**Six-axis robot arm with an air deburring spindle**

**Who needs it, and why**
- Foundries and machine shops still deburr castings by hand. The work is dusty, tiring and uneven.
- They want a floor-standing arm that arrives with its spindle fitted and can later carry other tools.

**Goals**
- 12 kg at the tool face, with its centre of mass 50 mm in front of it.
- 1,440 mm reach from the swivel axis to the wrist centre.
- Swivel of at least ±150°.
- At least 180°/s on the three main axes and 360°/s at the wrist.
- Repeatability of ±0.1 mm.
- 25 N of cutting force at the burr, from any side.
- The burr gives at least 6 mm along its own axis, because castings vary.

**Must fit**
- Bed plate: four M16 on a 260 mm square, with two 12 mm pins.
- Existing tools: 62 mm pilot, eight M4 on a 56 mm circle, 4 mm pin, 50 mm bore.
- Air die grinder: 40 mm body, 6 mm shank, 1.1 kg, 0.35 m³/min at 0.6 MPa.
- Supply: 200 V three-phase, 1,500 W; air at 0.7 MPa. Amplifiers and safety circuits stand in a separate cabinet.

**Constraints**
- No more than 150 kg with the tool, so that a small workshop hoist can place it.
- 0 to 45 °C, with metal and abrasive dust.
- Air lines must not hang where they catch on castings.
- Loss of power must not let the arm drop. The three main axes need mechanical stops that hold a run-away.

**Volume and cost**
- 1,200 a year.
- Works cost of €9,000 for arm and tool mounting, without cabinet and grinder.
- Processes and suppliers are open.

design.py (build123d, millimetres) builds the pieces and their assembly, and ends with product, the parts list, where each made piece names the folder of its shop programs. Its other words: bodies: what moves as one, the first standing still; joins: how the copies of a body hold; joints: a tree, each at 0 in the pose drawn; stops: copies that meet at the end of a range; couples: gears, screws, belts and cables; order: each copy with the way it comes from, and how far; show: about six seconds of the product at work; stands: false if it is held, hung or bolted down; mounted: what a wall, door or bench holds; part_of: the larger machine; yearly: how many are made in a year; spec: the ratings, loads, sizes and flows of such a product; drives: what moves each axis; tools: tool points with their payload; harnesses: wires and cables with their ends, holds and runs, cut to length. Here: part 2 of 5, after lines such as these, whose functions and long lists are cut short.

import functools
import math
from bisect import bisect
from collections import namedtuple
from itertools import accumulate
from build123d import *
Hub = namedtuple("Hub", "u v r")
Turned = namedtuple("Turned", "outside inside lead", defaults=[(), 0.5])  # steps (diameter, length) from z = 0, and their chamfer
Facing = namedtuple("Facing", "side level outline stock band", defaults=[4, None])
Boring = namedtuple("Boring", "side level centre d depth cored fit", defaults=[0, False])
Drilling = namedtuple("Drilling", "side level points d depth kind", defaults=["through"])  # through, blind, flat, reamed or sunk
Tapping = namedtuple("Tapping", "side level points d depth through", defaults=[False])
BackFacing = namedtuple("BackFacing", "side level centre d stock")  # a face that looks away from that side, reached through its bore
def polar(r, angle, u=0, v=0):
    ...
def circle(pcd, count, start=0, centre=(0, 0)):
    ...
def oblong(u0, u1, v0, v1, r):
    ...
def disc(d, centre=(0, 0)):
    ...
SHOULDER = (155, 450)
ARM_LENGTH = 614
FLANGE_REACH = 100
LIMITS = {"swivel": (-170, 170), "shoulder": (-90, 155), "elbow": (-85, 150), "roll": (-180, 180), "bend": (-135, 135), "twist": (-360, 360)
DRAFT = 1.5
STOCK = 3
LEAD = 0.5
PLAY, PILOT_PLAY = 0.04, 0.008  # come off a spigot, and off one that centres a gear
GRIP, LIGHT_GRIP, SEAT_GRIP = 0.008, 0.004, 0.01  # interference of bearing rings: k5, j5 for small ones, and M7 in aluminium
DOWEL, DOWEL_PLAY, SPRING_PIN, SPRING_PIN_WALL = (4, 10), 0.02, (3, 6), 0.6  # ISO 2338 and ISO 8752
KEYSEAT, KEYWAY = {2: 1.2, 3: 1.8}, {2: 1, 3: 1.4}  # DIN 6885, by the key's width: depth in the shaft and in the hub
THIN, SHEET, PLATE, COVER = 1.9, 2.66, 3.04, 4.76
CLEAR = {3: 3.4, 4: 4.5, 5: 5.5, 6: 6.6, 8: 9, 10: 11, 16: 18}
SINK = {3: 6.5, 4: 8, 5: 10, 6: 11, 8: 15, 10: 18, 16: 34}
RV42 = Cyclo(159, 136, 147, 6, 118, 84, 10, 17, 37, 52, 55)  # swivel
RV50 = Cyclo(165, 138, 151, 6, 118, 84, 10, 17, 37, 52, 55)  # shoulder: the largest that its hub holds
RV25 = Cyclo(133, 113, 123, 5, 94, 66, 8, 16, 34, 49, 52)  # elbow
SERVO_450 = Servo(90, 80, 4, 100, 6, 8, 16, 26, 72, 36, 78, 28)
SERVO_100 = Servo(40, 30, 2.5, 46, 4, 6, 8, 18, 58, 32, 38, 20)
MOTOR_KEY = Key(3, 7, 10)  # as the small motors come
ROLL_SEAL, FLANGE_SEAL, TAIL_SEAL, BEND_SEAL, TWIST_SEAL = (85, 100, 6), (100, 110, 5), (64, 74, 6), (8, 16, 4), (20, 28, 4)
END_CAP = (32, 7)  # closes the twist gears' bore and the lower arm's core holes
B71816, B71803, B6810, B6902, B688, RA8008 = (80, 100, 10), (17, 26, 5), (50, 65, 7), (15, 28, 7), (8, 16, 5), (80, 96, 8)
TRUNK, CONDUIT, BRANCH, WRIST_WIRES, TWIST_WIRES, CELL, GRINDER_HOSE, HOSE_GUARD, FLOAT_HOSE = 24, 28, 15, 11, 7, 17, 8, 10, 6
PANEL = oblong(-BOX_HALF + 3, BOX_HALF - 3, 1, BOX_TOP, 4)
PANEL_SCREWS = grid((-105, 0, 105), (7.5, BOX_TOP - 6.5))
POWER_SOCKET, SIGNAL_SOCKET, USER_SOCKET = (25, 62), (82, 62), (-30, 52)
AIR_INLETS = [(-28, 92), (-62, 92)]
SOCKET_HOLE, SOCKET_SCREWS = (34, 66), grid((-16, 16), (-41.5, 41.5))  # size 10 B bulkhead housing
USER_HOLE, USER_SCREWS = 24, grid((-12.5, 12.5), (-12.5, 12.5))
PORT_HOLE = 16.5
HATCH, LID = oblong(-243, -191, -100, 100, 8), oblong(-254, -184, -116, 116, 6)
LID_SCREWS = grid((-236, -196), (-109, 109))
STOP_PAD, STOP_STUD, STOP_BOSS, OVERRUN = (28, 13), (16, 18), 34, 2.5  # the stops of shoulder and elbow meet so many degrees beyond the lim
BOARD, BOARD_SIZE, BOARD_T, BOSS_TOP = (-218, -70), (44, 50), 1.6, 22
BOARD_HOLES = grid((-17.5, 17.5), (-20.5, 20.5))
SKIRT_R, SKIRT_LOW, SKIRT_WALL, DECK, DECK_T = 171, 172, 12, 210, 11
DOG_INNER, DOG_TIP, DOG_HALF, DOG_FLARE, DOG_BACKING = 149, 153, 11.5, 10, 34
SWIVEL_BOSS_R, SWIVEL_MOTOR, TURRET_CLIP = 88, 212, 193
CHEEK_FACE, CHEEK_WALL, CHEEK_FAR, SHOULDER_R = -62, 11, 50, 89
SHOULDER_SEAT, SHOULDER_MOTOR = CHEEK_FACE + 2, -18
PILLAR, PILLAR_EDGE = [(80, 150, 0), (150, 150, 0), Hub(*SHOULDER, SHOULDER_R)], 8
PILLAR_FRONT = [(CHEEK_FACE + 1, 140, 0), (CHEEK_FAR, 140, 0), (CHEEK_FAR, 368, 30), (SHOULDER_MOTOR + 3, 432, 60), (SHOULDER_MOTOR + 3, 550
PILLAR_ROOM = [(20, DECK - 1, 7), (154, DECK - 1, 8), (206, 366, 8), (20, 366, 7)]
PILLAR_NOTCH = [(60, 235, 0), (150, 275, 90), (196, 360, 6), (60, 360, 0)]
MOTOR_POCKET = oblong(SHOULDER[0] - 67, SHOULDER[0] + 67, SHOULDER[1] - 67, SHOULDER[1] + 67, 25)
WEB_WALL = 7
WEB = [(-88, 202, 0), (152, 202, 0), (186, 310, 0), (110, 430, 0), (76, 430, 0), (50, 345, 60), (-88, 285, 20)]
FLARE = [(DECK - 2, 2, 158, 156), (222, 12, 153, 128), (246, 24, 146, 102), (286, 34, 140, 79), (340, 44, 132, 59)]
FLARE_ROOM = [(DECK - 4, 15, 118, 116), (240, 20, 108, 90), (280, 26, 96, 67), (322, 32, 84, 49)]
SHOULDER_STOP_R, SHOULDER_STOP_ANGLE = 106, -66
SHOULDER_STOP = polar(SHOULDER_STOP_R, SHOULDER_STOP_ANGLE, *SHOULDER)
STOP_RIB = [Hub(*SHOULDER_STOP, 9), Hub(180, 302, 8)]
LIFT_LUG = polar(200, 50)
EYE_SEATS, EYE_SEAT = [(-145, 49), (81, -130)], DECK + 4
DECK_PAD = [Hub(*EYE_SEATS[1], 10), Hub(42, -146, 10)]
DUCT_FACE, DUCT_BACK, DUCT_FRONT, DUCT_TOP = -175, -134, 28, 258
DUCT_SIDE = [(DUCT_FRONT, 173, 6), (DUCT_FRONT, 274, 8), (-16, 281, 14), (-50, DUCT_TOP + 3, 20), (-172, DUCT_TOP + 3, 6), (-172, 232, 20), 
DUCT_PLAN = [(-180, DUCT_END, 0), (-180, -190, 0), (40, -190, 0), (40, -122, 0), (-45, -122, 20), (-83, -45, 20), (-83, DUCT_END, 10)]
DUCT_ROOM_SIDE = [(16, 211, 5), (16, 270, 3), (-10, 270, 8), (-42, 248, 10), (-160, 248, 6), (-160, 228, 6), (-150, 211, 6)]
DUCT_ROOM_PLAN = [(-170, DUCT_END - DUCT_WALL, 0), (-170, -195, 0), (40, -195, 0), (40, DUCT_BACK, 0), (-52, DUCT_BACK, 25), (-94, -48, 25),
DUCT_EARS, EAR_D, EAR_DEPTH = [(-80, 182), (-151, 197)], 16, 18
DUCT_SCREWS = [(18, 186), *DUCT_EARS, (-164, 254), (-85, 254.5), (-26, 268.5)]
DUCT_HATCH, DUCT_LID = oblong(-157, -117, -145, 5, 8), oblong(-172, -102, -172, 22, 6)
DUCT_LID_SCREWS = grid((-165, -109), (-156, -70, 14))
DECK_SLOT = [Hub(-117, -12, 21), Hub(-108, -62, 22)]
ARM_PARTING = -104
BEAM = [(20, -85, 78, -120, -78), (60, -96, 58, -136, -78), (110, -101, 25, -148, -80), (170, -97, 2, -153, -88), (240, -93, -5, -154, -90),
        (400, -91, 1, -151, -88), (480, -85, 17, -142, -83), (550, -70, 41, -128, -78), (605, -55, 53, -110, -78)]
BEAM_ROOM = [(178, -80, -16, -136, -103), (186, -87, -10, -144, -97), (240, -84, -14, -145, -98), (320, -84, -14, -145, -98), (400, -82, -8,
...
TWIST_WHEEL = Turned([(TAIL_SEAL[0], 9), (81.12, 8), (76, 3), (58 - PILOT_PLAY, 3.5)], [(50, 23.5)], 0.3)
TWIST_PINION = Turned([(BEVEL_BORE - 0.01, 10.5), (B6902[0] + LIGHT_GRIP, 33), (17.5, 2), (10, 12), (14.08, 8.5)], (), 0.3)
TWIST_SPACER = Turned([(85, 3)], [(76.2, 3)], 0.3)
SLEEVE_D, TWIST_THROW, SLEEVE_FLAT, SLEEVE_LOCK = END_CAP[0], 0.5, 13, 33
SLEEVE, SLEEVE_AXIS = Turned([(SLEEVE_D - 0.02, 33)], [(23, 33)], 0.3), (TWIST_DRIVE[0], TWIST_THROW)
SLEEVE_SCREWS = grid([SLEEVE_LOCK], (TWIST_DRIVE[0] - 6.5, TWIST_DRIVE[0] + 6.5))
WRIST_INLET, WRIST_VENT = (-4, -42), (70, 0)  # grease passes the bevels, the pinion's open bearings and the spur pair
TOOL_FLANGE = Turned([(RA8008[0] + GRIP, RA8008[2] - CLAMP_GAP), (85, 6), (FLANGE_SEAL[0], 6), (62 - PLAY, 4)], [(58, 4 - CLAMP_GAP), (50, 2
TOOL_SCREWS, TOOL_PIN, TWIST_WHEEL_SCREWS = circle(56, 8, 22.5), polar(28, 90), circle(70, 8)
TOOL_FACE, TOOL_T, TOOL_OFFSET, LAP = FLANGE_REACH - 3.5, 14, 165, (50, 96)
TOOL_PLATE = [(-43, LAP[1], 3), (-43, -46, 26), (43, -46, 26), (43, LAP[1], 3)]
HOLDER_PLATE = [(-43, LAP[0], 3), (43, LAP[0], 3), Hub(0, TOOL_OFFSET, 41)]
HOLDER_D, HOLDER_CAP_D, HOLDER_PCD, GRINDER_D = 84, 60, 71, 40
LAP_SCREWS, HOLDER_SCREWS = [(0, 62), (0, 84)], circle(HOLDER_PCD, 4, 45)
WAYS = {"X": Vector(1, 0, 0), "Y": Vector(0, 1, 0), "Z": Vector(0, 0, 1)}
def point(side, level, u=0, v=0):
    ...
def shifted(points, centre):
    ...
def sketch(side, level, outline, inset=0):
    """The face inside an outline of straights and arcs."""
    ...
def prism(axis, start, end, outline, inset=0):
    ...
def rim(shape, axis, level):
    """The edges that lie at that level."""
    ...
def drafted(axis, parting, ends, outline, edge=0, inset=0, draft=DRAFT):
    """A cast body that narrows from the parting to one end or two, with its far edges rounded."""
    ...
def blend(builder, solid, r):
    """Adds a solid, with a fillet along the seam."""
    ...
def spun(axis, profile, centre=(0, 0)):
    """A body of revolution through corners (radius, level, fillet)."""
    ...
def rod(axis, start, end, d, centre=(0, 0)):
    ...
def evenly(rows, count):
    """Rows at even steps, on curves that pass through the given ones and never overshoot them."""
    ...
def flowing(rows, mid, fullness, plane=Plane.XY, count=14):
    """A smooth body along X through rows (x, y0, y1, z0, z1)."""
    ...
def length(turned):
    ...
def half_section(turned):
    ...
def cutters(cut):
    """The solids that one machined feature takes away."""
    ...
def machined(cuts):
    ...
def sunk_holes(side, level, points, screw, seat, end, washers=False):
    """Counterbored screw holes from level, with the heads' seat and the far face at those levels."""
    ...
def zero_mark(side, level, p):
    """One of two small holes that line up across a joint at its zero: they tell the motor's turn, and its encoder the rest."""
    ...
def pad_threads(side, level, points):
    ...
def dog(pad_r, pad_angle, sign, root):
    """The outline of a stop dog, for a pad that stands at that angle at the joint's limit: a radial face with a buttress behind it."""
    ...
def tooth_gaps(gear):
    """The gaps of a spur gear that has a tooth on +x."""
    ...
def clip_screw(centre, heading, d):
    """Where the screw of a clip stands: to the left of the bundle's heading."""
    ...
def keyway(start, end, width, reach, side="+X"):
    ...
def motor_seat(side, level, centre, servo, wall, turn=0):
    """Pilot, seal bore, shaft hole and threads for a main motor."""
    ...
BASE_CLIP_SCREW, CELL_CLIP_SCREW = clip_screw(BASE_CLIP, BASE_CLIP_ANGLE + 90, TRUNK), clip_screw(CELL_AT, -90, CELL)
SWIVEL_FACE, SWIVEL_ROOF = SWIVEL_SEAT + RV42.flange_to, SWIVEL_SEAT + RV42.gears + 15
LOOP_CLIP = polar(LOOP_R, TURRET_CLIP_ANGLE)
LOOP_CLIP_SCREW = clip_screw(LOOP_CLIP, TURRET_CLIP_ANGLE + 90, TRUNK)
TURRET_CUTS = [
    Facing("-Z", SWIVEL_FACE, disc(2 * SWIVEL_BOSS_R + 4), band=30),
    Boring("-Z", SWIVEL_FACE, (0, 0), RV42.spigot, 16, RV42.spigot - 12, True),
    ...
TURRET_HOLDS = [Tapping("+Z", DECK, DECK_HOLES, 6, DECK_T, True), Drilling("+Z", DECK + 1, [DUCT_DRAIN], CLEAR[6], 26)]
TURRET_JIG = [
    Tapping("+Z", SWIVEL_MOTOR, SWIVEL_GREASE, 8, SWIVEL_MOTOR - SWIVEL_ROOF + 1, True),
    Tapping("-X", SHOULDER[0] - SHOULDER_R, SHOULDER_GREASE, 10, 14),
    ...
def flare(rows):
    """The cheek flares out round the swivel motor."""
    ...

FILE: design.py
def dog_ring():
    """The ring of which the swivel's dog and its backing are stretches."""
    return spun("Z", [(DOG_INNER + 0.5, DOG_TIP - 1), (SKIRT_R - 0.5, DOG_TIP - 1), (SKIRT_R - 0.5, DECK), (DOG_INNER - 1, DECK)]).rotate(Axis.Z, 180)


def swivel_dog():
    side = [(DOG_HALF - 0.5, DOG_TIP, 4), (DOG_HALF + 0.5, SKIRT_LOW + 0.5, DOG_FLARE), (DOG_BACKING - 8, SKIRT_LOW + 0.5, 0), (DOG_BACKING - 8, SKIRT_LOW + 3, 0)]
    return dog_ring() & prism("X", 0, SKIRT_R, side + [(-u, v, r) for u, v, r in side[::-1]])


@functools.cache
def turret_skin():
    face = CHEEK_FACE + 1
    with BuildPart() as pillar:
        add(prism("Y", face - 5, CHEEK_FAR + 5, PILLAR))
        add(prism("X", 0, 300, PILLAR_FRONT), mode=Mode.INTERSECT)
        fillet([e for e in pillar.edges() - pillar.edges().filter_by(Axis.Y) if (e @ 0.5).Z > SKIRT_LOW], PILLAR_EDGE)
        split(bisect_by=Plane.XY.offset(SKIRT_LOW + 2))
        add(drafted("Y", 0, (face + CHEEK_WALL, CHEEK_FAR - CHEEK_WALL), PILLAR_ROOM, 5, draft=0), mode=Mode.SUBTRACT)
        add(prism("Y", 0, CHEEK_FAR + 5, PILLAR_NOTCH), mode=Mode.SUBTRACT)
        add(prism("Y", SHOULDER_MOTOR + 2, CHEEK_FAR + 5, MOTOR_POCKET, -1), mode=Mode.SUBTRACT)
        add(prism("Y", CHEEK_FACE - 2, face + 4, disc(2 * (SHOULDER_R - PILLAR_EDGE) - 2, SHOULDER)))
        add(rod("Y", CHEEK_FACE - 2, CHEEK_FACE + 34, STOP_BOSS - 2, SHOULDER_STOP))
        add(prism("Y", CHEEK_FACE - 2, face + 4, STOP_RIB))
    with BuildPart() as skin:
        add(spun("Z", [(0, SKIRT_LOW), (SKIRT_R, SKIRT_LOW), (SKIRT_R - 1.5, DECK, 9), (0, DECK)]))
        add(drafted("Z", SKIRT_LOW + 1, [SWIVEL_FACE - STOCK], disc(2 * SWIVEL_BOSS_R)))
        add(drafted("Z", DECK - 1, [SWIVEL_MOTOR + STOCK], oblong(-46, 46, -44.5, 64, 9)))
        add(flare(FLARE) & prism("Y", -SKIRT_R, face + 4, WEB))
        add(prism("Y", face, face + WEB_WALL, WEB))
        add(pillar.part)
        add(prism("Y", DUCT_FACE - STOCK, 30, DUCT_SIDE) & prism("Z", 160, 300, DUCT_PLAN))
        add(drafted("Z", DECK - 6, [DECK + 10], [Hub(*LIFT_LUG, 15), Hub(*polar(150, 50), 20)], 3))
        add([drafted("Z", DECK - 6, [EYE_SEAT + 2], disc(24, p)) for p in EYE_SEATS])
        add(drafted("Z", DECK - 6, [EYE_SEAT], DECK_PAD, 2))
        add([rod("Y", DUCT_FACE - STOCK, DUCT_FACE + EAR_DEPTH, EAR_D, p) for p in DUCT_EARS])
        add(swivel_dog())
    return skin.part


@functools.cache
def turret_rooms():
    with BuildPart() as rooms:
        inner, roof = SKIRT_R - SKIRT_WALL, DECK - DECK_T
        add(spun("Z", [(SWIVEL_BOSS_R + 0.5, SKIRT_LOW - 1), (inner, SKIRT_LOW - 1), (inner - 1, roof, 5), (SWIVEL_BOSS_R + 1.5, roof, 4)]))
        add(dog_ring() & prism("Z", SKIRT_LOW - 2, roof + 1, oblong(0, SKIRT_R, -DOG_BACKING, DOG_BACKING, 0)), mode=Mode.SUBTRACT)
        add(drafted("Z", roof + 1, [TURRET_CLIP], [Hub(*LOOP_CLIP, 10), Hub(*LOOP_CLIP_SCREW, 14)], draft=3), mode=Mode.SUBTRACT)
        add(prism("Y", DUCT_FACE - 10, 20, DUCT_ROOM_SIDE) & prism("Z", 200, 300, DUCT_ROOM_PLAN))
        add(prism("X", 0, DUCT_FRONT + 3, oblong(DUCT_FACE - 9, DUCT_BACK + 1, DECK + 3, 252, 6)))
        add(prism("Z", roof - 8, 225, DECK_SLOT))
        add(prism("Z", 240, DUCT_TOP + 10, DUCT_HATCH))
        add(flare(FLARE_ROOM) & prism("Y", -SKIRT_R, CHEEK_FACE + CHEEK_WALL + 3, [(-42, DECK, 6), (120, DECK, 0), (120, 315, 0), (20, 315, 0), (-42, 285, 15)]))
        add(spun("Z", [(0, SWIVEL_FACE - 10), (RV42.spigot / 2 - 4, SWIVEL_FACE - 10), (RV42.spigot / 2 - 5.5, SWIVEL_ROOF, 3), (0, SWIVEL_ROOF)]))
    return rooms.part


def make_turret():
    with BuildPart() as turret:
        add(turret_skin())
        add(turret_rooms(), mode=Mode.SUBTRACT)
        add(machined(TURRET_CUTS + TURRET_HOLDS + TURRET_JIG), mode=Mode.SUBTRACT)
    return turret.part


ALONG_ARM = Plane((0, 0, 0), x_dir=(0, 0, 1), z_dir=(0, 1, 0))
HUB_SEAT, HUB_ROOF = SHOULDER_SEAT - RV50.flange_to, SHOULDER_SEAT - RV50.gears - 16
ARM_CLIP_SCREWS = [clip_screw(c, ARM_CLIP_TILT + 180, CONDUIT) for c in ARM_CLIPS]
RIM_PLUG = polar(SHOULDER_R + 6, GAUGE_LUG[0])
ARM_CUTS = [
    Facing("+Y", HUB_INNER, disc(2 * SHOULDER_STOP_R + 26), band=46),
    Facing("+Y", HUB_INNER, [Hub(*p, STOP_BOSS / 2 + 6) for p in ELBOW_STOPS]),
    Boring("+Y", HUB_INNER, (0, 0), RV50.d + 1, HUB_INNER - HUB_SEAT, RV50.spigot - 12),
    Boring("+Y", HUB_SEAT, (0, 0), RV50.spigot, 8, RV50.spigot - 14, True),
    Facing("+Y", ELBOW_SEAT + 2, disc(2 * HEAD_R + 20, ARM_TIP)),
    Boring("+Y", ELBOW_SEAT + 2, ARM_TIP, RV25.hub, 2, fit=True),
    *(Facing("+Y", BEAD_FACE, disc(CORE_BEAD + 2, p)) for p in CORE_HOLES),
    *(Boring("+Y", BEAD_FACE, p, END_CAP[0], END_CAP[1], CORE_PRINT - 2, True) for p in CORE_HOLES),
    *sunk_holes("-Y", DOME_FACE, circle(RV50.pcd, 16), RV50.screw, HUB_SCREW_SEAT, HUB_SEAT, washers=True),
    Facing("-Y", HEAD_FACE, disc(HEAD_CAP + 2, ARM_TIP), 20),
    *sunk_holes("-Y", HEAD_FACE, circle(RV25.hub_pcd, 9, 0, ARM_TIP), RV25.hub_screw, HEAD_SCREW_SEAT, ELBOW_SEAT, washers=True),
    Tapping("-Y", HEAD_FACE, shifted(HEAD_CAP_SCREWS, ARM_TIP), 4, 10),
    Facing("-Y", ARM_PAD, oblong(GUARD_BACK - 8, GUARD_FRONT + 8, GUARD_SPAN[0] - 6, GUARD_SPAN[1] + 6, 10)),
    Tapping("-Y", ARM_PAD, ARM_CLIP_SCREWS, 5, 12, True),
    Tapping("-Y", ARM_PAD, [clip_screw(HOSE_CLIP, ARM_CLIP_TILT, FLOAT_HOSE)], 4, 9),
    *(Facing("-Y", GUARD[0][1] + 2, oblong(x, x + 21, GUARD_SPAN[0] - 10, GUARD_SPAN[1] + 10, 10), 42) for x in (GUARD_FRONT, GUARD_BACK - 21))]
ARM_HOLDS = [Drilling("+Y", HUB_INNER, ARM_DRAINS, CLEAR[6], HUB_INNER - ARM_POCKETS[0][0] + 1)]
ARM_JIG = [Tapping("+X", RIM_PLUG[0] + 10, [(GAUGE_LUG[1], RIM_PLUG[1])], 8, 12), Tapping("-Y", DOME_TOP, [DOME_GREASE], 8, HUB_ROOF - DOME_TOP, True),
           Tapping("+X", GUARD_FRONT, GUARD_SCREWS, 5, 16, True), Tapping("-X", GUARD_BACK, GUARD_SCREWS, 5, 16, True),
           pad_threads("+Y", HUB_INNER, ELBOW_STOPS), Drilling("-Y", DOME_FACE, DOME_HOLES, 5, 4, "blind"),
           zero_mark("+X", SHOULDER_R - 0.5, (HUB_INNER - 5, 0)), zero_mark("+Z", ARM_LENGTH + HEAD_R - 0.5, (0, ELBOW_SEAT - 3))]


@functools.cache
def lower_arm_skin():
    with BuildPart() as skin:
        add(flowing(BEAM, ARM_PARTING, (4, 3.6), ALONG_ARM))
        add([drafted("Y", -175, [floor], pocket, POCKET_FILLET, inset=-1) for floor, pocket in ARM_POCKETS], mode=Mode.SUBTRACT)
        add(spun("Y", [(0, HUB_INNER + STOCK), (SHOULDER_R - 1, HUB_INNER + STOCK), (SHOULDER_R, ARM_PARTING), (SHOULDER_R - 1, HUB_RIM, 6), (DOME_R - 0.5, HUB_CONE, 2), (DOME_R - 3, DOME_FACE, 7), (0, DOME_FACE)]))
        add(spun("Y", [(0, ELBOW_SEAT + 5), (HEAD_R - 1, ELBOW_SEAT + 5), (HEAD_R, ARM_PARTING), (HEAD_R - 1, HEAD_FACE - STOCK, 7), (0, HEAD_FACE - STOCK)], ARM_TIP))
        add(drafted("Y", ARM_PARTING, [ARM_PAD - 2, ARM_PARTING + 6], oblong(GUARD_BACK - 3, GUARD_FRONT + 3, *GUARD_SPAN, 8), 4))
        add([drafted("Y", ARM_PARTING, [BEAD_FACE + 2], disc(CORE_BEAD + 2, p), 1.5, draft=5) for p in CORE_HOLES])
        add(drafted("Y", DOME_FACE + 1, [DOME_TOP], disc(DOME_BOSS), 1.5, draft=20))
        for limit, sign in zip(LIMITS["shoulder"], (-1, 1)):
            add(drafted("Y", ARM_PARTING, [ARM_PARTING - 4, HUB_INNER + 2], dog(SHOULDER_STOP_R, SHOULDER_STOP_ANGLE + limit, sign, SHOULDER_R - 5), inset=-0.8))
        add(drafted("Y", ARM_PARTING, [HUB_INNER + 2], disc(STOP_BOSS, ELBOW_STOPS[0])))
        add(drafted("Y", ARM_PARTING, [ARM_PARTING - 1, HUB_INNER + 2], [Hub(*p, STOP_BOSS / 2) for p in (ELBOW_STOPS[1], polar(ELBOW_STOP_R, ELBOW_STOP_ANGLES[1] + 10, *ARM_TIP))]))
        add(drafted("Y", ARM_PARTING, [GAUGE_LUG[1] - 11, GAUGE_LUG[1] + 11], oblong(45, RIM_PLUG[0] + 10, RIM_PLUG[1] - 16, RIM_PLUG[1] + 9, 2), draft=0))
    return skin.part


@functools.cache
def lower_arm_rooms():
    with BuildPart() as rooms:
        add(flowing(BEAM_ROOM, ARM_PARTING - 6, (4, 3.6), ALONG_ARM, 40))
        add([rod("Y", ARM_PARTING - 6, BEAD_FACE + 8, CORE_PRINT, p) for p in CORE_HOLES])
        outer, inner = RV50.d / 2 - 2, RV50.spigot / 2 - 4
        add(spun("Y", [(0, HUB_INNER + 10), (outer, HUB_INNER + 10), (outer - 1, HUB_SEAT + STOCK, 3), (inner, HUB_SEAT + STOCK, 2), (inner - 1, HUB_SEAT - 17, 5), (inner - 6, HUB_ROOF, 4), (0, HUB_ROOF)]))
    return rooms.part


def make_lower_arm():
    with BuildPart() as arm:
        add(lower_arm_skin())
        add(lower_arm_rooms(), mode=Mode.SUBTRACT)
        add(machined(ARM_CUTS + ARM_HOLDS + ARM_JIG), mode=Mode.SUBTRACT)
    return arm.part


ELBOW_ROOF, LEDGE = ELBOW_SEAT + RV25.gears + 15, BULKHEAD_BACK + BULKHEAD_T
GEAR_ROOF = ROLL_BEARINGS[0] - 5
ELBOW_CUTS = [
    Facing("+Y", ELBOW_MOTOR, disc(124), 8),
    *motor_seat("+Y", ELBOW_MOTOR, (0, 0), SERVO_450, ELBOW_MOTOR - ELBOW_ROOF, STRUT_ANGLE),
    Facing("+Y", USER_FACE, [(*on_strut(s, t), r) for s, t, r in oblong(79, 207, -74, 4, 12)], band=20),
    Tapping("+Y", USER_FACE, USER_PLATE_SCREWS, 4, 10),
    Facing("-Y", ELBOW_FACE, disc(2 * ELBOW_R - 2), band=22),
    Boring("-Y", ELBOW_FACE, (0, 0), RV25.spigot, 8, RV25.spigot - 12, True),
    Tapping("-Y", ELBOW_FACE, circle(RV25.pcd, 16), RV25.screw, 14),
    Facing("+X", CASE_FRONT, disc(2 * BARREL_R + 6, ROLL_AXIS), band=28),
    Boring("+X", CASE_FRONT, ROLL_AXIS, ROLL_SEAT, CASE_FRONT - ROLL_BEARINGS[0], 88, True),
    Boring("+X", ROLL_BEARINGS[0], ROLL_AXIS, 94, 6, 88),
    Tapping("+X", CASE_FRONT, shifted(ROLL_CAP_SCREWS, ROLL_AXIS), 4, 12),
    Drilling("+X", GEAR_PLUG_SEAT + 8, GEAR_GREASE, 14, 8, "flat"),
    Tapping("+X", GEAR_PLUG_SEAT, GEAR_GREASE, 8, GEAR_PLUG_SEAT - GEAR_ROOF, True),
    Facing("-X", CASE_BACK, [(74, 124, 12), (74, 280, 12), (-178, 280, 12), (-178, 135.5, 10), (-112, 135.5, 3), (-104, 124, 10)], band=46),
    Tapping("-X", CASE_BACK, CASE_LUGS, 4, 10),
    Facing("-X", LEDGE, [Hub(u, v, r + 0.1) for u, v, r in BULKHEAD], 3, 34)]
ELBOW_PORTS = [Tapping("-X", -ELBOW_R, [(ELBOW_GREASE, 0)], 10, 22, True), Tapping("-Z", -ELBOW_R, [(0, ELBOW_GREASE)], 10, 22, True)]
ELBOW_JIG = [Tapping("-X", LEDGE, BULKHEAD_SCREWS, 4, 12), Tapping("-X", LEDGE, RIM_SCREWS, 3, 11.5), *ELBOW_PORTS, zero_mark("+Z", ELBOW_R + 0.5, (0, STRUT_SIDES[0] + 9))]


@functools.cache
def elbow_skin():
    back = CASE_BACK - STOCK
    with BuildPart() as skin:
        add(drafted("Y", 0, STRUT_SIDES, STRUT, 6))
        add(drafted("Y", -20, [ELBOW_FACE - STOCK], disc(2 * ELBOW_R - 6)))
        blend(skin, spun("X", [(0, back), (BARREL_R + 2, back), (BARREL_R + 2, 236, 20), (BARREL_R - 2.5, 250, 10), (BARREL_R - 2.5, CASE_FRONT + STOCK), (0, CASE_FRONT + STOCK)], ROLL_AXIS), 5)
        case = Solid.make_loft([sketch("Y", y, [(back, low, 0), (front, low, r), (front, high, r), (back, high, 0)]).outer_wire() for y, front, low, high, r in evenly(CASE_ROWS, 16)])
        add(case)
        add(drafted("X", GEAR_ROOF + 4, [GEAR_BOSS_FACE], GEAR_BOSS, 3, draft=10).rotate(Axis((GEAR_BOSS_FACE, 0, 0), (0, 0, 1)), -DRAFT))
        blend(skin, drafted("Y", SNOUT_MOUTH[1], SNOUT_SIDES, SNOUT, 4.5), 3)
        add(drafted("Y", 5, [USER_FACE + STOCK], USER_PAD, inset=-0.7))
        add(drafted("Y", STRUT_SIDES[0] + 6, [STRUT_SIDES[0] - 5], STRUT_RIB, 3))
        for limit, angle, sign in zip(LIMITS["elbow"], ELBOW_STOP_ANGLES, (1, -1)):
            add(drafted("Y", STRUT_SIDES[0] + 6, [HUB_INNER + 2], dog(ELBOW_STOP_R, angle - limit, sign, ELBOW_R + 2), inset=-0.5))
        add([spun("X", [(0, back), (6.5, back), (6.5, back + 20, 5), (0, back + 20)], lug) for lug in CASE_LUGS[:5]])
    return skin.part


@functools.cache
def elbow_rooms():
    with BuildPart() as rooms:
        add(drafted("X", CASE_BACK - 10, [LEDGE - 2], BULKHEAD, inset=-2.7, draft=1))
        for u, v, r in (WHEEL_END, MOTOR_END):
            add(spun("X", [(0, LEDGE - 5), (r - LEDGE_WIDTH, LEDGE - 5), (r - LEDGE_WIDTH - 0.3, GEAR_ROOF, 2), (0, GEAR_ROOF)], (u, v)))
        add(rod("X", GEAR_ROOF - 1, CASE_FRONT + 10, 89, ROLL_AXIS))
        add(drafted("Y", -120, [-161], [(112, 124, 6), (137, 103, 6), (172, 138, 12), (170, 232, 10), (114, 232, 8)], 4))
        add(Solid.make_cylinder(SNOUT_BORE / 2, 30, SNOUT_PLANE.offset(-6)))
        add(drafted("Y", USER_FACE + 10, [0], USER_POCKET))
        add(drafted("Y", -10, (STRUT_SIDES[0] + 7, STRUT_SIDES[1] - 8), STRUT_ROOM, 4))
        add(prism("Z", 115, 160, oblong(126, 170, -32, 4, 8)))
        inner = RV25.spigot / 2 - 4
        add(spun("Y", [(0, ELBOW_FACE - 10), (inner + 0.5, ELBOW_FACE - 10), (inner - 1, ELBOW_ROOF, 3), (0, ELBOW_ROOF)]))
    return rooms.part


SNOUT_PLANE = Plane(SNOUT_MOUTH, x_dir=(0, 1, 0), z_dir=point("Y", 0, *polar(1, SNOUT_ANGLE)))


def make_elbow_housing():
    with BuildPart() as housing:
        add(elbow_skin())
        add(elbow_rooms(), mode=Mode.SUBTRACT)
        add(machined(ELBOW_CUTS + ELBOW_JIG), mode=Mode.SUBTRACT)
    return housing.part


def prong_cuts(side, sign, motor):
    pocket = shifted(oblong(-26, 26, -47, 22, 4.5), motor)
    return [Facing(side, sign * FORK_HALF, [Hub(0, 0, TIP_R + 3), (-150, 84, 20), (-366, 84, 10), (-366, -27, 10), (-200, -27, 20)], band=22),
            Tapping(side, sign * FORK_HALF, COVER_SCREWS, 4, 8.5),
            Facing(side, sign * MOTOR_SEAT, pocket, 9),
            Tapping(side, sign * MOTOR_SEAT, shifted(MOTOR_PLATE_SCREWS, motor), 4, 13, True)]


PRONG_BORE = Boring("-Y", TWIST_BOSS, (0, 0), B6810[1] - SEAT_GRIP, TWIST_PAD - TWIST_BOSS + 3, 58, True)
FORK_CUTS = [
    *prong_cuts("+Y", 1, BEND_MOTOR),
    Facing("+Y", LEAD_GUARD_SEAT, oblong(-226, -196, 6, 66, 4.5)),
    Tapping("+Y", LEAD_GUARD_SEAT, LEAD_GUARD_SCREWS, 4, 10),
    Boring("+Y", FORK_HALF, (0, 0), BEND_UNIT_D + 3, FORK_HALF - BELT_FLOOR, BEND_UNIT_D),
    Boring("+Y", BELT_FLOOR, (0, 0), BEND_UNIT_D, BELT_FLOOR - BEND_SEAT, 60, True),
    Boring("+Y", BEND_SEAT, (0, 0), BEND_NOSE_D + 1, BEND_SEAT - BEND_BOSS + 3, 60),
    BackFacing("+Y", BEND_BOSS, (0, 0), 94, STOCK),
    Tapping("+Y", BEND_SEAT, BEND_UNIT_SCREWS, 3, BEND_SEAT - BEND_BOSS, True),
    *prong_cuts("-Y", -1, TWIST_MOTOR),
    Facing("-Y", TWIST_BOSS, disc(80), band=12),
    PRONG_BORE,
    BackFacing("-Y", TWIST_PAD, (0, 0), 94, STOCK),
    Facing("-X", FORK_BACK, disc(120), band=40),
    Boring("-X", FORK_BACK, (0, 0), ROLL_SEAL[0], 3, 44, True),
    Boring("-X", FORK_BACK + 3, (0, 0), 49.8, FORK_WALL - FORK_BACK - 2, 44),
    Tapping("-X", FORK_BACK + 3, FORK_SCREWS, 6, 13),
    Facing("-X", FORK_WALL + 1, WIRE_SLOT, FORK_WALL - FORK_BACK + 1)]
FORK_JIG = [Tapping("+Z", FORK[1][1] - 1, BRACKET_HOLES, 6, 12), Tapping("-Y", -BAY_FLOOR, [clip_screw(TWIST_CLIP, 180, TWIST_WIRES)], 4, 9), zero_mark("+Z", TIP_R - 7.6, (0, BEND_BOSS + 6))]


@functools.cache
def upper_arm_skin():
    with BuildPart() as skin:
        add(drafted("Y", 0, (-FORK_HALF - 2, FORK_HALF + 2), FORK, draft=1.1))
        add(prism("Z", -70, 95, FORK_WINDOW), mode=Mode.SUBTRACT)
        fillet(skin.edges(Select.NEW) - skin.edges().filter_by(Axis.Z), 3)
        add(spun("Y", [(0, BEND_BOSS - 2), (TIP_R - 9, BEND_BOSS - 2, 5), (TIP_R - 5.5, FORK_GAP + 1), (0, FORK_GAP + 1)]))
        add(drafted("Y", -FORK_GAP - 1, [TWIST_PAD + 2], disc(2 * TIP_R - 18), draft=10))
        blend(skin, spun("X", [(0, FORK_BACK - STOCK), (57, FORK_BACK - STOCK), (57, FORK_WALL + 2, 12), (20, -270), (0, -270)]), 2.5)
    return skin.part


@functools.cache
def upper_arm_rooms():
    with BuildPart() as rooms:
        add(prism("Z", -70, CHANNEL_ROOF, CHANNEL))
        fillet(rim(rooms.part, "Z", CHANNEL_ROOF), 4)
        add(prism("Y", -FORK_HALF, FORK_HALF, MOTOR_ROOM))
        for sign in (-1, 1):
            add(drafted("Y", sign * (FORK_HALF + 8), [sign * BELT_FLOOR], FORK, 2, inset=6))
            add(drafted("Y", sign * FORK_HALF, [sign * BAY_FLOOR], oblong(-336, -214, -10, 60, 6), 2))
            add([rod("Y", sign * FORK_GAP, sign * (FORK_HALF + 9), 11, p) for p in COVER_SCREWS], mode=Mode.SUBTRACT)
        add(drafted("Y", 1 - BELT_FLOOR, [TWIST_BOSS - 2], disc(78), draft=5), mode=Mode.SUBTRACT)
        add([rod("Y", BEND_BOSS - 4, BELT_FLOOR + 2, BEND_NOSE_D - 5), rod("Y", -FORK_HALF, TWIST_PAD + 4, B6810[1] - 6)])
        add(rod("X", FORK_BACK - 10, FORK_WALL + 5, 45))
    return rooms.part


def make_upper_arm():
    with BuildPart() as arm:
        add(upper_arm_skin())
        add(upper_arm_rooms(), mode=Mode.SUBTRACT)
        add(machined(FORK_CUTS + FORK_JIG), mode=Mode.SUBTRACT)
    return arm.part

SLEEVE_END = SLEEVE_AT + length(SLEEVE)
GEAR_FLOOR = TWIST_WHEEL_AT + 7.5
WRIST_CUTS = [
    Facing("+X", WRIST_FACE, disc(150), band=55),
    Boring("+X", WRIST_FACE, (0, 0), RA8008[1] - SEAT_GRIP, WRIST_FACE - FLANGE_AT, 80, True),
    Boring("+X", FLANGE_AT, (0, 0), 91, FLANGE_AT - GEAR_FLOOR, 48),
    Boring("+X", GEAR_FLOOR, (0, 0), TAIL_SEAL[1], TAIL_SEAL[2] + 0.5, 48, True),
    Boring("+X", TWIST_WHEEL_AT + 1, (0, 0), TAIL_SEAL[0] + 2, 4, 48),
    Tapping("+X", WRIST_FACE, WRIST_LUGS, 4, 10),
    Facing("-X", WRIST_TAIL, disc(48, SLEEVE_AXIS)),
    Boring("-X", WRIST_TAIL, SLEEVE_AXIS, SLEEVE_D, SLEEVE_END - WRIST_TAIL, fit=True),
    Drilling("-X", SLEEVE_END, [TWIST_DRIVE], 21, 2.5, "flat"),
    Drilling("-X", SLEEVE_END, [TWIST_DRIVE], 15, FLANGE_AT - 2.5 - SLEEVE_END, "flat"),
    Facing("-Y", WRIST_SIDE, oblong(-56, 66, -52, 52, 12)),
    Boring("-Y", WRIST_SIDE, (0, 0), TRUNNION_SPIGOT, 10, fit=True),
    Tapping("-Y", WRIST_SIDE, TRUNNION_SCREWS, 4, 9),
    Facing("+Y", WRIST_CHEEK, oblong(-46, 52, -46, 46, 12)),
    Boring("+Y", WRIST_CHEEK, (0, 0), BEND_OUTPUT_D, WRIST_CHEEK - BEND_OUTPUT, fit=True),
    Tapping("+Y", BEND_OUTPUT, BEND_OUTPUT_SCREWS, 4, 8)]
WRIST_PORTS = [Tapping("+Z", GEAR_SIDE[0][3] + 0.5, [WRIST_INLET], 6, 10), Tapping("-Z", -WRIST_R, [WRIST_VENT], 6, 15, True)]
WRIST_JIG = [*WRIST_PORTS, Drilling("+Z", WRIST_PORTS[0].level, [WRIST_INLET], 4, 32), Tapping("+Z", 39, SLEEVE_SCREWS, 5, 24, True), zero_mark("+Z", CHEEK_SIDE[0][3] + 0.2, (0, WRIST_CHEEK - 7))]


def barrel_ended(rows):
    """Rows (x, y0, y1, half height) whose first end is closed round, about the bend axis."""
    x, y0, y1, r = rows[0]
    nose = [(x * math.sqrt(1 - f * f), y0, y1, r * f) for f in (0.12, 0.25, 0.4, 0.55, 0.7, 0.82, 0.92, 0.98)]
    return [(x, y0, y1, -h, h) for x, y0, y1, h in nose + rows[1:]]


@functools.cache
def wrist_skin():
    with BuildPart() as skin:
        add(spun("X", [(0, WRIST_BACK - 2), (WRIST_R, WRIST_BACK + 1, 8), (WRIST_R, WRIST_FRONT + 2), (0, WRIST_FRONT + 2)]))
        add([spun("X", [(0, WRIST_FRONT - 18), (LUG_R, WRIST_FRONT - 17, 5), (LUG_R, WRIST_FRONT + 2), (0, WRIST_FRONT + 2)], lug) for lug in WRIST_LUGS])
        add(flowing(barrel_ended(GEAR_SIDE), 0, (6, 6), count=18))
        add(flowing(barrel_ended(CHEEK_SIDE), 0, (6, 6), count=18))
        add(spun("X", [(0, WRIST_TAIL - 3), (19.5, WRIST_TAIL - 2, 2), (19.5, -20), (0, -20)], SLEEVE_AXIS))
    return skin.part


@functools.cache
def wrist_rooms():
    with BuildPart() as rooms:
        add(spun("X", [(0, WRIST_BACK - 8), (24, WRIST_BACK - 8), (24.5, GEAR_FLOOR + 2, 2), (42, GEAR_FLOOR + 2, 3), (43, WRIST_FRONT + 10), (0, WRIST_FRONT + 10)]))
    return rooms.part


def make_wrist_body():
    with BuildPart() as wrist:
        add(wrist_skin())
        add(wrist_rooms(), mode=Mode.SUBTRACT)
        add(machined(WRIST_CUTS + WRIST_JIG), mode=Mode.SUBTRACT)
    return wrist.part


# ================================================================ turned pieces and gears, each along z from 0
def turned(steps, cuts=(), gear=None, gaps=(), groove=()):
    with BuildPart() as part:
        revolve(half_section(steps), Axis.Z)
        if gear:
            extrude(tooth_gaps(gear), gear.width, dir=(0, 0, 1), mode=Mode.SUBTRACT)
        if gaps:
            extrude(gaps, PULLEY_WIDTH, dir=(0, 0, 1), mode=Mode.SUBTRACT)
        if groove:
            add(keyway(0, length(steps), *groove), mode=Mode.SUBTRACT)
        if cuts:
            add(machined(cuts), mode=Mode.SUBTRACT)
    return part.part


def shaft_flat(d, start, end):
    return Facing("+X", d / 2 - FLAT, oblong(-d, d, start, end, 2.5), 1)


def key_outline(key):
    r = key.width / 2
    return [Hub(0, key.start + r, r), Hub(0, key.start + key.length - r, r)]


def keyseat(d, key):
    return Facing("+X", d / 2 - KEYSEAT[key.width], key_outline(key), KEYSEAT[key.width] + 0.2)


def hub_groove(d, key):
    return key.width, d / 2 + KEYWAY[key.width]


WHEEL_SCREW_SEAT, WIRE_GROOVE = 12, (*WIRE_WAY, "+Y")
ROLL_WHEEL_CUTS = [Drilling("-Z", 0, FORK_SCREWS, SINK[6], ROLL_WHEEL_WEB + 0.5), *sunk_holes("-Z", 0, ROLL_WHEEL_SCREWS, 5, WHEEL_SCREW_SEAT, ROLL_WHEEL_WEB),
                   Drilling("+Z", ROLL_WHEEL_WEB, [ROLL_PIN], DOWEL[0] + DOWEL_PLAY, ROLL_PIN_DEPTH + 1, "reamed")]
ROLL_SHAFT_CUTS = [Drilling("-Z", 0, FORK_SCREWS, CLEAR[6], length(ROLL_SHAFT) + 1), Tapping("-Z", 0, ROLL_WHEEL_SCREWS, 5, 13), Drilling("-Z", 0, [ROLL_PIN], DOWEL[0], ROLL_PIN_DEPTH, "reamed")]
ROLL_PINION_CUTS = [Drilling("+Z", 9, ROLL_PINION_SCREWS, CLEAR[5], 8)]
ROLL_CAP_CUTS = sunk_holes("+Z", 12, ROLL_CAP_SCREWS, 4, 8, 2)
SMALL_MOTOR_SCREWS = circle(SERVO_100.pcd, 2, 45)
ROLL_CLIP_SCREW, CLIP_POST = polar(33.5, 60), 40
LINER_CUTS = [Drilling("+X", LINER.outside[0][0] / 2, circle(TIE_SPAN, 2, 90, (0, TIE_AT - LINER_AT)), TIE_HOLE, 3),
              Drilling("+X", LINER.outside[1][0] / 2, [(0, LINER_PIN_AT - LINER_AT)], LINER_PIN_HOLE, 3)]
SHAFT_PIN_HOLE = Drilling("+X", ROLL_SHAFT.outside[0][0] / 2 + LEAD, [(0, LINER_PIN_AT - ROLL_SHAFT_AT)], LINER_PIN[0], LINER_PIN[1])
ADAPTER_CUTS = [Drilling("-Z", 0, ROLL_UNIT_SCREWS, CLEAR[4], 15.5), Drilling("-Z", 0, SMALL_MOTOR_SCREWS, CLEAR[4], 6), Tapping("-Z", 0, [ROLL_CLIP_SCREW], 5, 10.5)]
ECCENTRIC_RIM = ECCENTRIC.outside[0][1]
ECCENTRIC_CUTS = [
    Boring("-Z", 0, (0, ROLL_THROW), ADAPTER.outside[0][0] + 1, ECCENTRIC_RIM, 56),
    Boring("-Z", ECCENTRIC_RIM, (0, ROLL_THROW), ROLL_PILOT, BULKHEAD_T + 0.5, 56, True),
    Tapping("-Z", ECCENTRIC_RIM, shifted(ROLL_UNIT_SCREWS, (0, ROLL_THROW)), 4, BULKHEAD_T, True),
    *(Facing("-Z", ECCENTRIC_RIM + 0.3, [Hub(*polar(sign * ECCENTRIC_SLOT[1] / 2, angle + 90, *polar(ECCENTRIC_PCD / 2 - 0.3, angle)), ECCENTRIC_SLOT[0] / 2) for sign in (-1, 1)], ECCENTRIC_RIM + 0.3) for angle in ECCENTRIC_ANGLES)]
KEY_HOLE = Tapping("+X", ADAPTER.outside[0][0] / 2, shifted([WAVE_SCREW], (0, ROLL_UNIT - ROLL_MOTOR)), 4, 12, True)  # to the wave generator's set screw
BEND_HOUSING_CUTS = [Drilling("-Z", 0, BEND_UNIT_SCREWS, CLEAR[3], 4.5), Tapping("-Z", 0, BEND_GREASE, 6, length(BEND_HOUSING), True)]
BEND_SHAFT_CUTS = [shaft_flat(10, 4, 20), keyseat(8, BEND_KEY)]
TRUNNION_CUTS = sunk_holes("-Z", 0, TRUNNION_SCREWS, 4, PRONG_BEARING - TRUNNION_AT, WRIST_SIDE - TRUNNION_AT)
TWIST_SHAFT_CUTS, SHANK_KEYWAY = [Drilling("-Z", 0, [TWIST_PULLEY_PIN], SPRING_PIN[0], SPRING_PIN[1] - TWIST_PULLEY_WEB, "reamed")], hub_groove(SHANK[0], SHANK_KEY)
TWIST_PINION_CUTS = [keyseat(BEVEL_BORE, BEVEL_KEY), Tapping("-Z", 0, [(0, 0)], 4, 8)]
SLEEVE_CUTS = [*(Boring(side, level, (0, -TWIST_THROW), B6902[1], B6902[2], 22, True) for side, level in (("-Z", 0), ("+Z", length(SLEEVE)))),
               Facing("+Y", SLEEVE_FLAT, shifted(oblong(-14, 14, -4, 4, 2.5), (0, SLEEVE_LOCK - SLEEVE_AT)), SLEEVE_D / 2 - SLEEVE_FLAT)]
TWIST_WHEEL_CUTS = [Tapping("+Z", 20, TWIST_WHEEL_SCREWS, 3, 7)]
FLANGE_NOSE, FLANGE_STEP = length(TOOL_FLANGE), length(TOOL_FLANGE) - TOOL_FLANGE.outside[-1][1]
TOOL_FLANGE_CUTS = [Tapping("+Z", FLANGE_NOSE, TOOL_SCREWS, 4, 8), Drilling("+Z", FLANGE_NOSE, [TOOL_PIN], DOWEL[0], 6, "reamed"),
                    *sunk_holes("+Z", FLANGE_STEP, TWIST_WHEEL_SCREWS, 3, FLANGE_STEP - 6, 0), zero_mark("+Z", FLANGE_STEP, (47, 0))]
PULLEY_HEIGHT, SET_SCREW_AT = PULLEY_RIM + PULLEY_WIDTH, PULLEY_RIM + PULLEY_WIDTH / 2
MOTOR_KEYWAY, BEND_KEYWAY = (hub_groove(SERVO_100.shaft, key) for key in (MOTOR_KEY, BEND_KEY))
KEY_TOP = keyseat(SERVO_100.shaft, MOTOR_KEY).level + MOTOR_KEY.width


def pulley_d(teeth):
    return round(teeth * BELT_PITCH / math.pi - 0.76, 2)


def pulley_steps(teeth, inside=((8, PULLEY_HEIGHT),)):
    return Turned([(pulley_d(teeth) + 4, PULLEY_RIM), (pulley_d(teeth), PULLEY_WIDTH)], inside, 0.2)


def pulley_groove(teeth):
    r = pulley_d(teeth) / 2
    return [Hub(r - GROOVE_DEPTH + GROOVE_W / 2, 0, GROOVE_W / 2), Hub(r + 3.5, 0, GROOVE_W / 2)]


def set_screw_hole(teeth):
    return [Tapping("+Y", pulley_d(teeth) / 2, [(0, SET_SCREW_AT)], 3, pulley_d(teeth) / 2 - 4, True)]


def pulley(teeth, steps, cuts, keyed=()):
    groove = sketch("Z", PULLEY_RIM, pulley_groove(teeth))
    return turned(steps, cuts, gaps=[groove.rotate(Axis.Z, 360 * k / teeth) for k in range(teeth)], groove=keyed)


TWIST_PULLEY = pulley_steps(TWIST_TEETH, ())
TWIST_PULLEY_CUTS = [
    Boring("+Z", PULLEY_HEIGHT, (0, 0), 58, PULLEY_HEIGHT - TWIST_PULLEY_WEB - 1),
    Boring("+Z", TWIST_PULLEY_WEB + 1, (0, 0), TWIST_SEAL[0] + PLAY, 1),
    Drilling("-Z", 0, [(0, 0)], CLEAR[SHANK_THREAD[0]], TWIST_PULLEY_WEB + 0.5, "sunk"),
    Drilling("-Z", 0, [TWIST_PULLEY_PIN], SPRING_PIN[0], TWIST_PULLEY_WEB + 0.5, "reamed"),
    Drilling("-Z", 0, TRUNNION_SCREWS, SINK[4], TWIST_PULLEY_WEB + 1.5)]  # the trunnion's screws go in through these


def make_roll_shaft():
    with BuildPart() as shaft:
        add(turned(ROLL_SHAFT, ROLL_SHAFT_CUTS, groove=WIRE_GROOVE))
        add(cutters(SHAFT_PIN_HOLE), rotation=(0, 0, TIE_ANGLE), mode=Mode.SUBTRACT)
    return shaft.part


def make_roll_wheel():
    return turned(ROLL_WHEEL, ROLL_WHEEL_CUTS, ROLL_WHEEL_TEETH, groove=WIRE_GROOVE)


def make_roll_pinion():
    return turned(ROLL_PINION, ROLL_PINION_CUTS, ROLL_PINION_TEETH)


def make_inner_spacer():
    return turned(INNER_SPACER)


def make_outer_spacer():
    return turned(OUTER_SPACER)


def make_roll_cap():
    return turned(ROLL_CAP, ROLL_CAP_CUTS)


def make_liner():
    return turned(LINER, LINER_CUTS)


def make_motor_adapter():
    return turned(ADAPTER, [*ADAPTER_CUTS, KEY_HOLE])


def make_roll_eccentric():
    return turned(ECCENTRIC, ECCENTRIC_CUTS)


def make_bend_housing():
    return turned(BEND_HOUSING, BEND_HOUSING_CUTS)


def make_bend_shaft():
    return turned(BEND_SHAFT, BEND_SHAFT_CUTS)


def make_motor_pulley():
    return pulley(MOTOR_TEETH, pulley_steps(MOTOR_TEETH), set_screw_hole(MOTOR_TEETH), MOTOR_KEYWAY)


def make_bend_pulley():
    return pulley(BEND_TEETH, pulley_steps(BEND_TEETH), set_screw_hole(BEND_TEETH), BEND_KEYWAY)


def make_twist_pulley():
    return pulley(TWIST_TEETH, TWIST_PULLEY, TWIST_PULLEY_CUTS)


def make_trunnion():
    return turned(TRUNNION, TRUNNION_CUTS)


def make_trunnion_spacer():
    return turned(TRUNNION_SPACER)


def make_twist_shaft():
    return turned(TWIST_SHAFT, TWIST_SHAFT_CUTS, groove=SHANK_KEYWAY)


def make_twist_pinion():
    return turned(TWIST_PINION, TWIST_PINION_CUTS, TWIST_PINION_TEETH)


def make_gear_sleeve():
    return turned(SLEEVE, SLEEVE_CUTS)


def make_twist_wheel():
    return turned(TWIST_WHEEL, TWIST_WHEEL_CUTS, TWIST_WHEEL_TEETH)


def make_twist_spacer():
    return turned(TWIST_SPACER)


def make_tool_flange():
    return turned(TOOL_FLANGE, TOOL_FLANGE_CUTS)


# ================================================================ plates, each flat on z = 0
def plate_face(outline, holes=(), windows=()):
    """holes: (points, diameter); windows: outlines."""
    inner = [disc(d, p) for points, d in holes for p in points] + list(windows)
    return Face(sketch("Z", 0, outline).outer_wire(), [sketch("Z", 0, w).outer_wire() for w in inner])


def plate(face, thickness, cuts=()):
    with BuildPart() as part:
        extrude(face, thickness, dir=(0, 0, 1))
        if cuts:
            add(machined(cuts), mode=Mode.SUBTRACT)
    return part.part


BULKHEAD_CUTS = [
    Boring("+Z", BULKHEAD_T, ROLL_AXIS, ROLL_SEAL[1], 7, fit=True),
    Boring("+Z", BULKHEAD_T - 7, ROLL_AXIS, ROLL_SEAL[0] + 2, 3.5),
    Boring("+Z", BULKHEAD_T, ECCENTRIC_AXIS, round(ECCENTRIC.outside[1][0]), BULKHEAD_T + 0.5, fit=True),
    Drilling("+Z", BULKHEAD_T, BULKHEAD_SCREWS, CLEAR[4], BULKHEAD_T + 0.5),
    Drilling("+Z", BULKHEAD_T, RIM_SCREWS, CLEAR[3], BULKHEAD_T + 0.5),
    Tapping("+Z", BULKHEAD_T, ECCENTRIC_SCREWS, 4, BULKHEAD_T, True)]
WRIST_CAP_CUTS = [
    Boring("+Z", CAP_T, (0, 0), FLANGE_SEAL[1], FLANGE_SEAL[2], fit=True),
    Boring("+Z", CAP_T - FLANGE_SEAL[2], (0, 0), FLANGE_SEAL[0] + 2, 1),
    Boring("+Z", CAP_T - FLANGE_SEAL[2] - 1, (0, 0), CAP_SHIM[0], 8),
    *sunk_holes("+Z", CAP_T, WRIST_LUGS, 4, CAP_SCREW_SEAT, 0),
    zero_mark("+Z", CAP_T, (WRIST_R - 2.3, 0)),
    Boring("-Z", 0, (0, 0), RA8008[1] + 0.1, FLANGE_AT + RA8008[2] + CAP_SHIM[2] - WRIST_FACE, 90)]
TOOL_PLATE_CUTS = [
    Boring("-Z", 0, (0, 0), 62, FLANGE_REACH - TOOL_FACE, fit=True),
    Boring("-Z", FLANGE_REACH - TOOL_FACE, (0, 0), 40, TOOL_T - 3),
    Drilling("-Z", FLANGE_REACH - TOOL_FACE, [TOOL_PIN], 4.1, 6, "blind"),
    Facing("-Z", TOOL_T / 2, oblong(-60, 60, LAP[0], LAP[1] + 12, 10), TOOL_T / 2),
    Drilling("-Z", TOOL_T / 2, LAP_SCREWS, CLEAR[6], TOOL_T / 2 + 0.5),
    *sunk_holes("+Z", TOOL_T, TOOL_SCREWS, 4, 9.5, 3)]
HOLDER_PLATE_CUTS = [
    Boring("+Z", TOOL_T, (0, TOOL_OFFSET), HOLDER_CAP_D, TOOL_T + 0.5, fit=True),
    Facing("+Z", TOOL_T / 2, oblong(-60, 60, LAP[0] - 12, LAP[1], 10), TOOL_T / 2),
    Tapping("+Z", TOOL_T / 2, LAP_SCREWS, 6, TOOL_T / 2, True),
    Drilling("+Z", TOOL_T, shifted(HOLDER_SCREWS, (0, TOOL_OFFSET)), CLEAR[5], TOOL_T + 0.5)]


def wrist_cap_face():
    with BuildSketch() as outline:
        Circle(WRIST_R)
        with Locations(*WRIST_LUGS):
            Circle(LUG_R)
        fillet([v for v in outline.vertices() if abs(math.hypot(v.X, v.Y) - WRIST_R) < 0.01 and abs(v.Y) > 1], 6)
    return outline.face()


def make_bulkhead():
    return plate(plate_face(BULKHEAD), BULKHEAD_T, BULKHEAD_CUTS)


def make_wrist_cap():
    return plate(wrist_cap_face(), CAP_T, WRIST_CAP_CUTS)


def make_tool_plate():
    return plate(plate_face(TOOL_PLATE), TOOL_T, TOOL_PLATE_CUTS)


def make_holder_plate():
    return plate(plate_face(HOLDER_PLATE), TOOL_T, HOLDER_PLATE_CUTS)


MAIN_SOCKETS = [POWER_SOCKET, SIGNAL_SOCKET]
SOCKET_WINDOW = oblong(-SOCKET_HOLE[0] / 2, SOCKET_HOLE[0] / 2, -SOCKET_HOLE[1] / 2, SOCKET_HOLE[1] / 2, 3)
PANEL_CUTS = [Tapping("+Z", COVER, [p for s in MAIN_SOCKETS for p in shifted(SOCKET_SCREWS, s)], 4, COVER, True), Tapping("+Z", COVER, shifted(USER_SCREWS, USER_SOCKET), 3, COVER, True)]
ARM_SOCKET_SCREWS = circle(math.hypot(*USER_SCREWS[0]) * 2, 4, 45 + STRUT_ANGLE, ARM_SOCKET)
USER_PLATE_CUTS = [Tapping("+Z", PLATE, ARM_SOCKET_SCREWS, 3, PLATE, True)]
ELBOW_COVER_CUTS = [Tapping("+Z", SHEET, shifted(HOOD_SCREWS, HOOD_AT), 3, SHEET, True)]
HOOD_CUTS = [Drilling("+Z", HOOD_DEPTH, HOOD_SCREWS, CLEAR[3], HOOD_T + 0.5)]
COVER_INSET, COVER_EDGE = 1.5, 3


def connector_plate_face():
    return plate_face(PANEL, [(PANEL_SCREWS, CLEAR[5]), ([USER_SOCKET], USER_HOLE), (AIR_INLETS, PORT_HOLE)], [shifted(SOCKET_WINDOW, s) for s in MAIN_SOCKETS])


def battery_lid_face():
    return plate_face(LID, [([*LID_SCREWS, CELL_CLIP_SCREW], CLEAR[5])])


def duct_cover_face():
    with BuildSketch() as cover:
        add(sketch("Z", 0, DUCT_SIDE))
        with Locations(*DUCT_EARS):
            Circle(EAR_D / 2)
        with Locations(*DUCT_SCREWS):
            Circle(CLEAR[5] / 2, mode=Mode.SUBTRACT)
    return cover.face()


def duct_lid_face():
    return plate_face(DUCT_LID, [(DUCT_LID_SCREWS, CLEAR[5])])


def arm_cap_face():
    return plate_face(disc(HEAD_CAP), [(HEAD_CAP_SCREWS, CLEAR[4])])


def elbow_cover_face():
    return plate_face(CASE_COVER, [(CASE_LUGS + BOW_FEET, CLEAR[4]), ([ROLL_AXIS], LINER.outside[0][0] + 1.4), ([HOOD_AT], HOOD_BORE + 2)])


def user_plate_face():
    return plate_face(USER_PAD, [(USER_PLATE_SCREWS, CLEAR[4]), ([ARM_SOCKET], USER_HOLE), ([AIR_OUTLET], PORT_HOLE), ([LEAD_HOLE], LEAD_GROMMET[1])])


def motor_plate_face():
    slots = [[Hub(u - TENSION, v, CLEAR[4] / 2), Hub(u + TENSION, v, CLEAR[4] / 2)] for u, v in MOTOR_PLATE_SCREWS]
    return plate_face(MOTOR_PLATE, [([(0, 0)], SERVO_100.pilot + 0.3), (circle(SERVO_100.pcd, 4, 45), CLEAR[4])], slots)


def lead_guard_face():
    return plate_face(LEAD_GUARD, [(LEAD_GUARD_SCREWS, CLEAR[4])])


def make_connector_plate():
    return plate(connector_plate_face(), COVER, PANEL_CUTS)


def make_battery_lid():
    return plate(battery_lid_face(), THIN)


def make_duct_cover():
    return plate(duct_cover_face(), SHEET)


def make_duct_lid():
    return plate(duct_lid_face(), THIN)


def make_arm_cap():
    return plate(arm_cap_face(), THIN)


def make_elbow_cover():
    return plate(elbow_cover_face(), SHEET, ELBOW_COVER_CUTS)


def make_motor_hood():
    """A spun cup with a brim; the inside of its bottom lies on z = 0."""
    r, t, (bottom, brim) = HOOD_BORE / 2, HOOD_T, HOOD_BENDS
    with BuildPart() as hood:
        revolve(sketch("Y", 0, [(0, 0, 0), (r, 0, bottom), (r, HOOD_DEPTH, brim + t), (HOOD_RIM / 2, HOOD_DEPTH, 0),
                                (HOOD_RIM / 2, HOOD_DEPTH - t, 0), (r + t, HOOD_DEPTH - t, brim), (r + t, -t, bottom + t), (0, -t, 0)]), Axis.Z)
        add(machined(HOOD_CUTS), mode=Mode.SUBTRACT)
    return hood.part


def make_user_plate():
    return plate(user_plate_face(), PLATE, USER_PLATE_CUTS)


def make_motor_plate():
    return plate(motor_plate_face(), PLATE)


def make_lead_guard():
    return plate(lead_guard_face(), THIN)


def side_cover_cuts(side):
    return [Drilling(side, COVER * (side == "+Z"), COVER_SCREWS, CLEAR[4], COVER + 0.1, "sunk")]


def make_right_cover():
    with BuildPart() as cover:
        extrude(sketch("Z", 0, FORK, COVER_INSET), COVER, dir=(0, 0, 1))
        fillet(rim(cover.part, "Z", COVER), COVER_EDGE)
        add(machined(side_cover_cuts("+Z")), mode=Mode.SUBTRACT)
    return cover.part


def make_left_cover():
    return mirror(make_right_cover(), Plane.XY.offset(COVER / 2))


def make_harness_guard():
    """Bent over the conduit; its section lies on z = 0."""
    with BuildPart() as guard:
        line = [(u, v + 10 * (k in (0, 5)), GUARD_BEND * (0 < k < 5)) for k, (u, v) in enumerate(GUARD)]
        width = GUARD_SPAN[1] - GUARD_SPAN[0]
        extrude(sketch("Z", 0, line, -THIN), width, dir=(0, 0, 1))
        extrude(sketch("Z", 0, line), width, dir=(0, 0, 1), mode=Mode.SUBTRACT)
        split(bisect_by=Plane.XZ.offset(-GUARD[0][1]))
        add([rod("X", GUARD_BACK - 5, GUARD_FRONT + 5, GUARD_HOLE, p) for p in shifted(GUARD_SCREWS, (0, -GUARD_SPAN[0]))], mode=Mode.SUBTRACT)
        start, stop = Vector(GUARD[1]), Vector(GUARD[2])
        with Locations(Plane((start + stop) / 2 + Vector(0, 0, GUARD_EYE_AT - GUARD_SPAN[0]), z_dir=(stop - start).cross(WAYS["Z"]))):
            Cylinder(GUARD_EYE / 2, 3 * THIN, mode=Mode.SUBTRACT)
    return guard.part


def make_battery_board():
    (w, h) = BOARD_SIZE
    return plate(plate_face(oblong(-w / 2, w / 2, -h / 2, h / 2, 0), [(BOARD_HOLES, 3.2)]), BOARD_T)


# ================================================================ bought pieces
def tube(start, end, d, bore):
    return spun("Z", [(bore / 2, start), (d / 2, start), (d / 2, end), (bore / 2, end)])
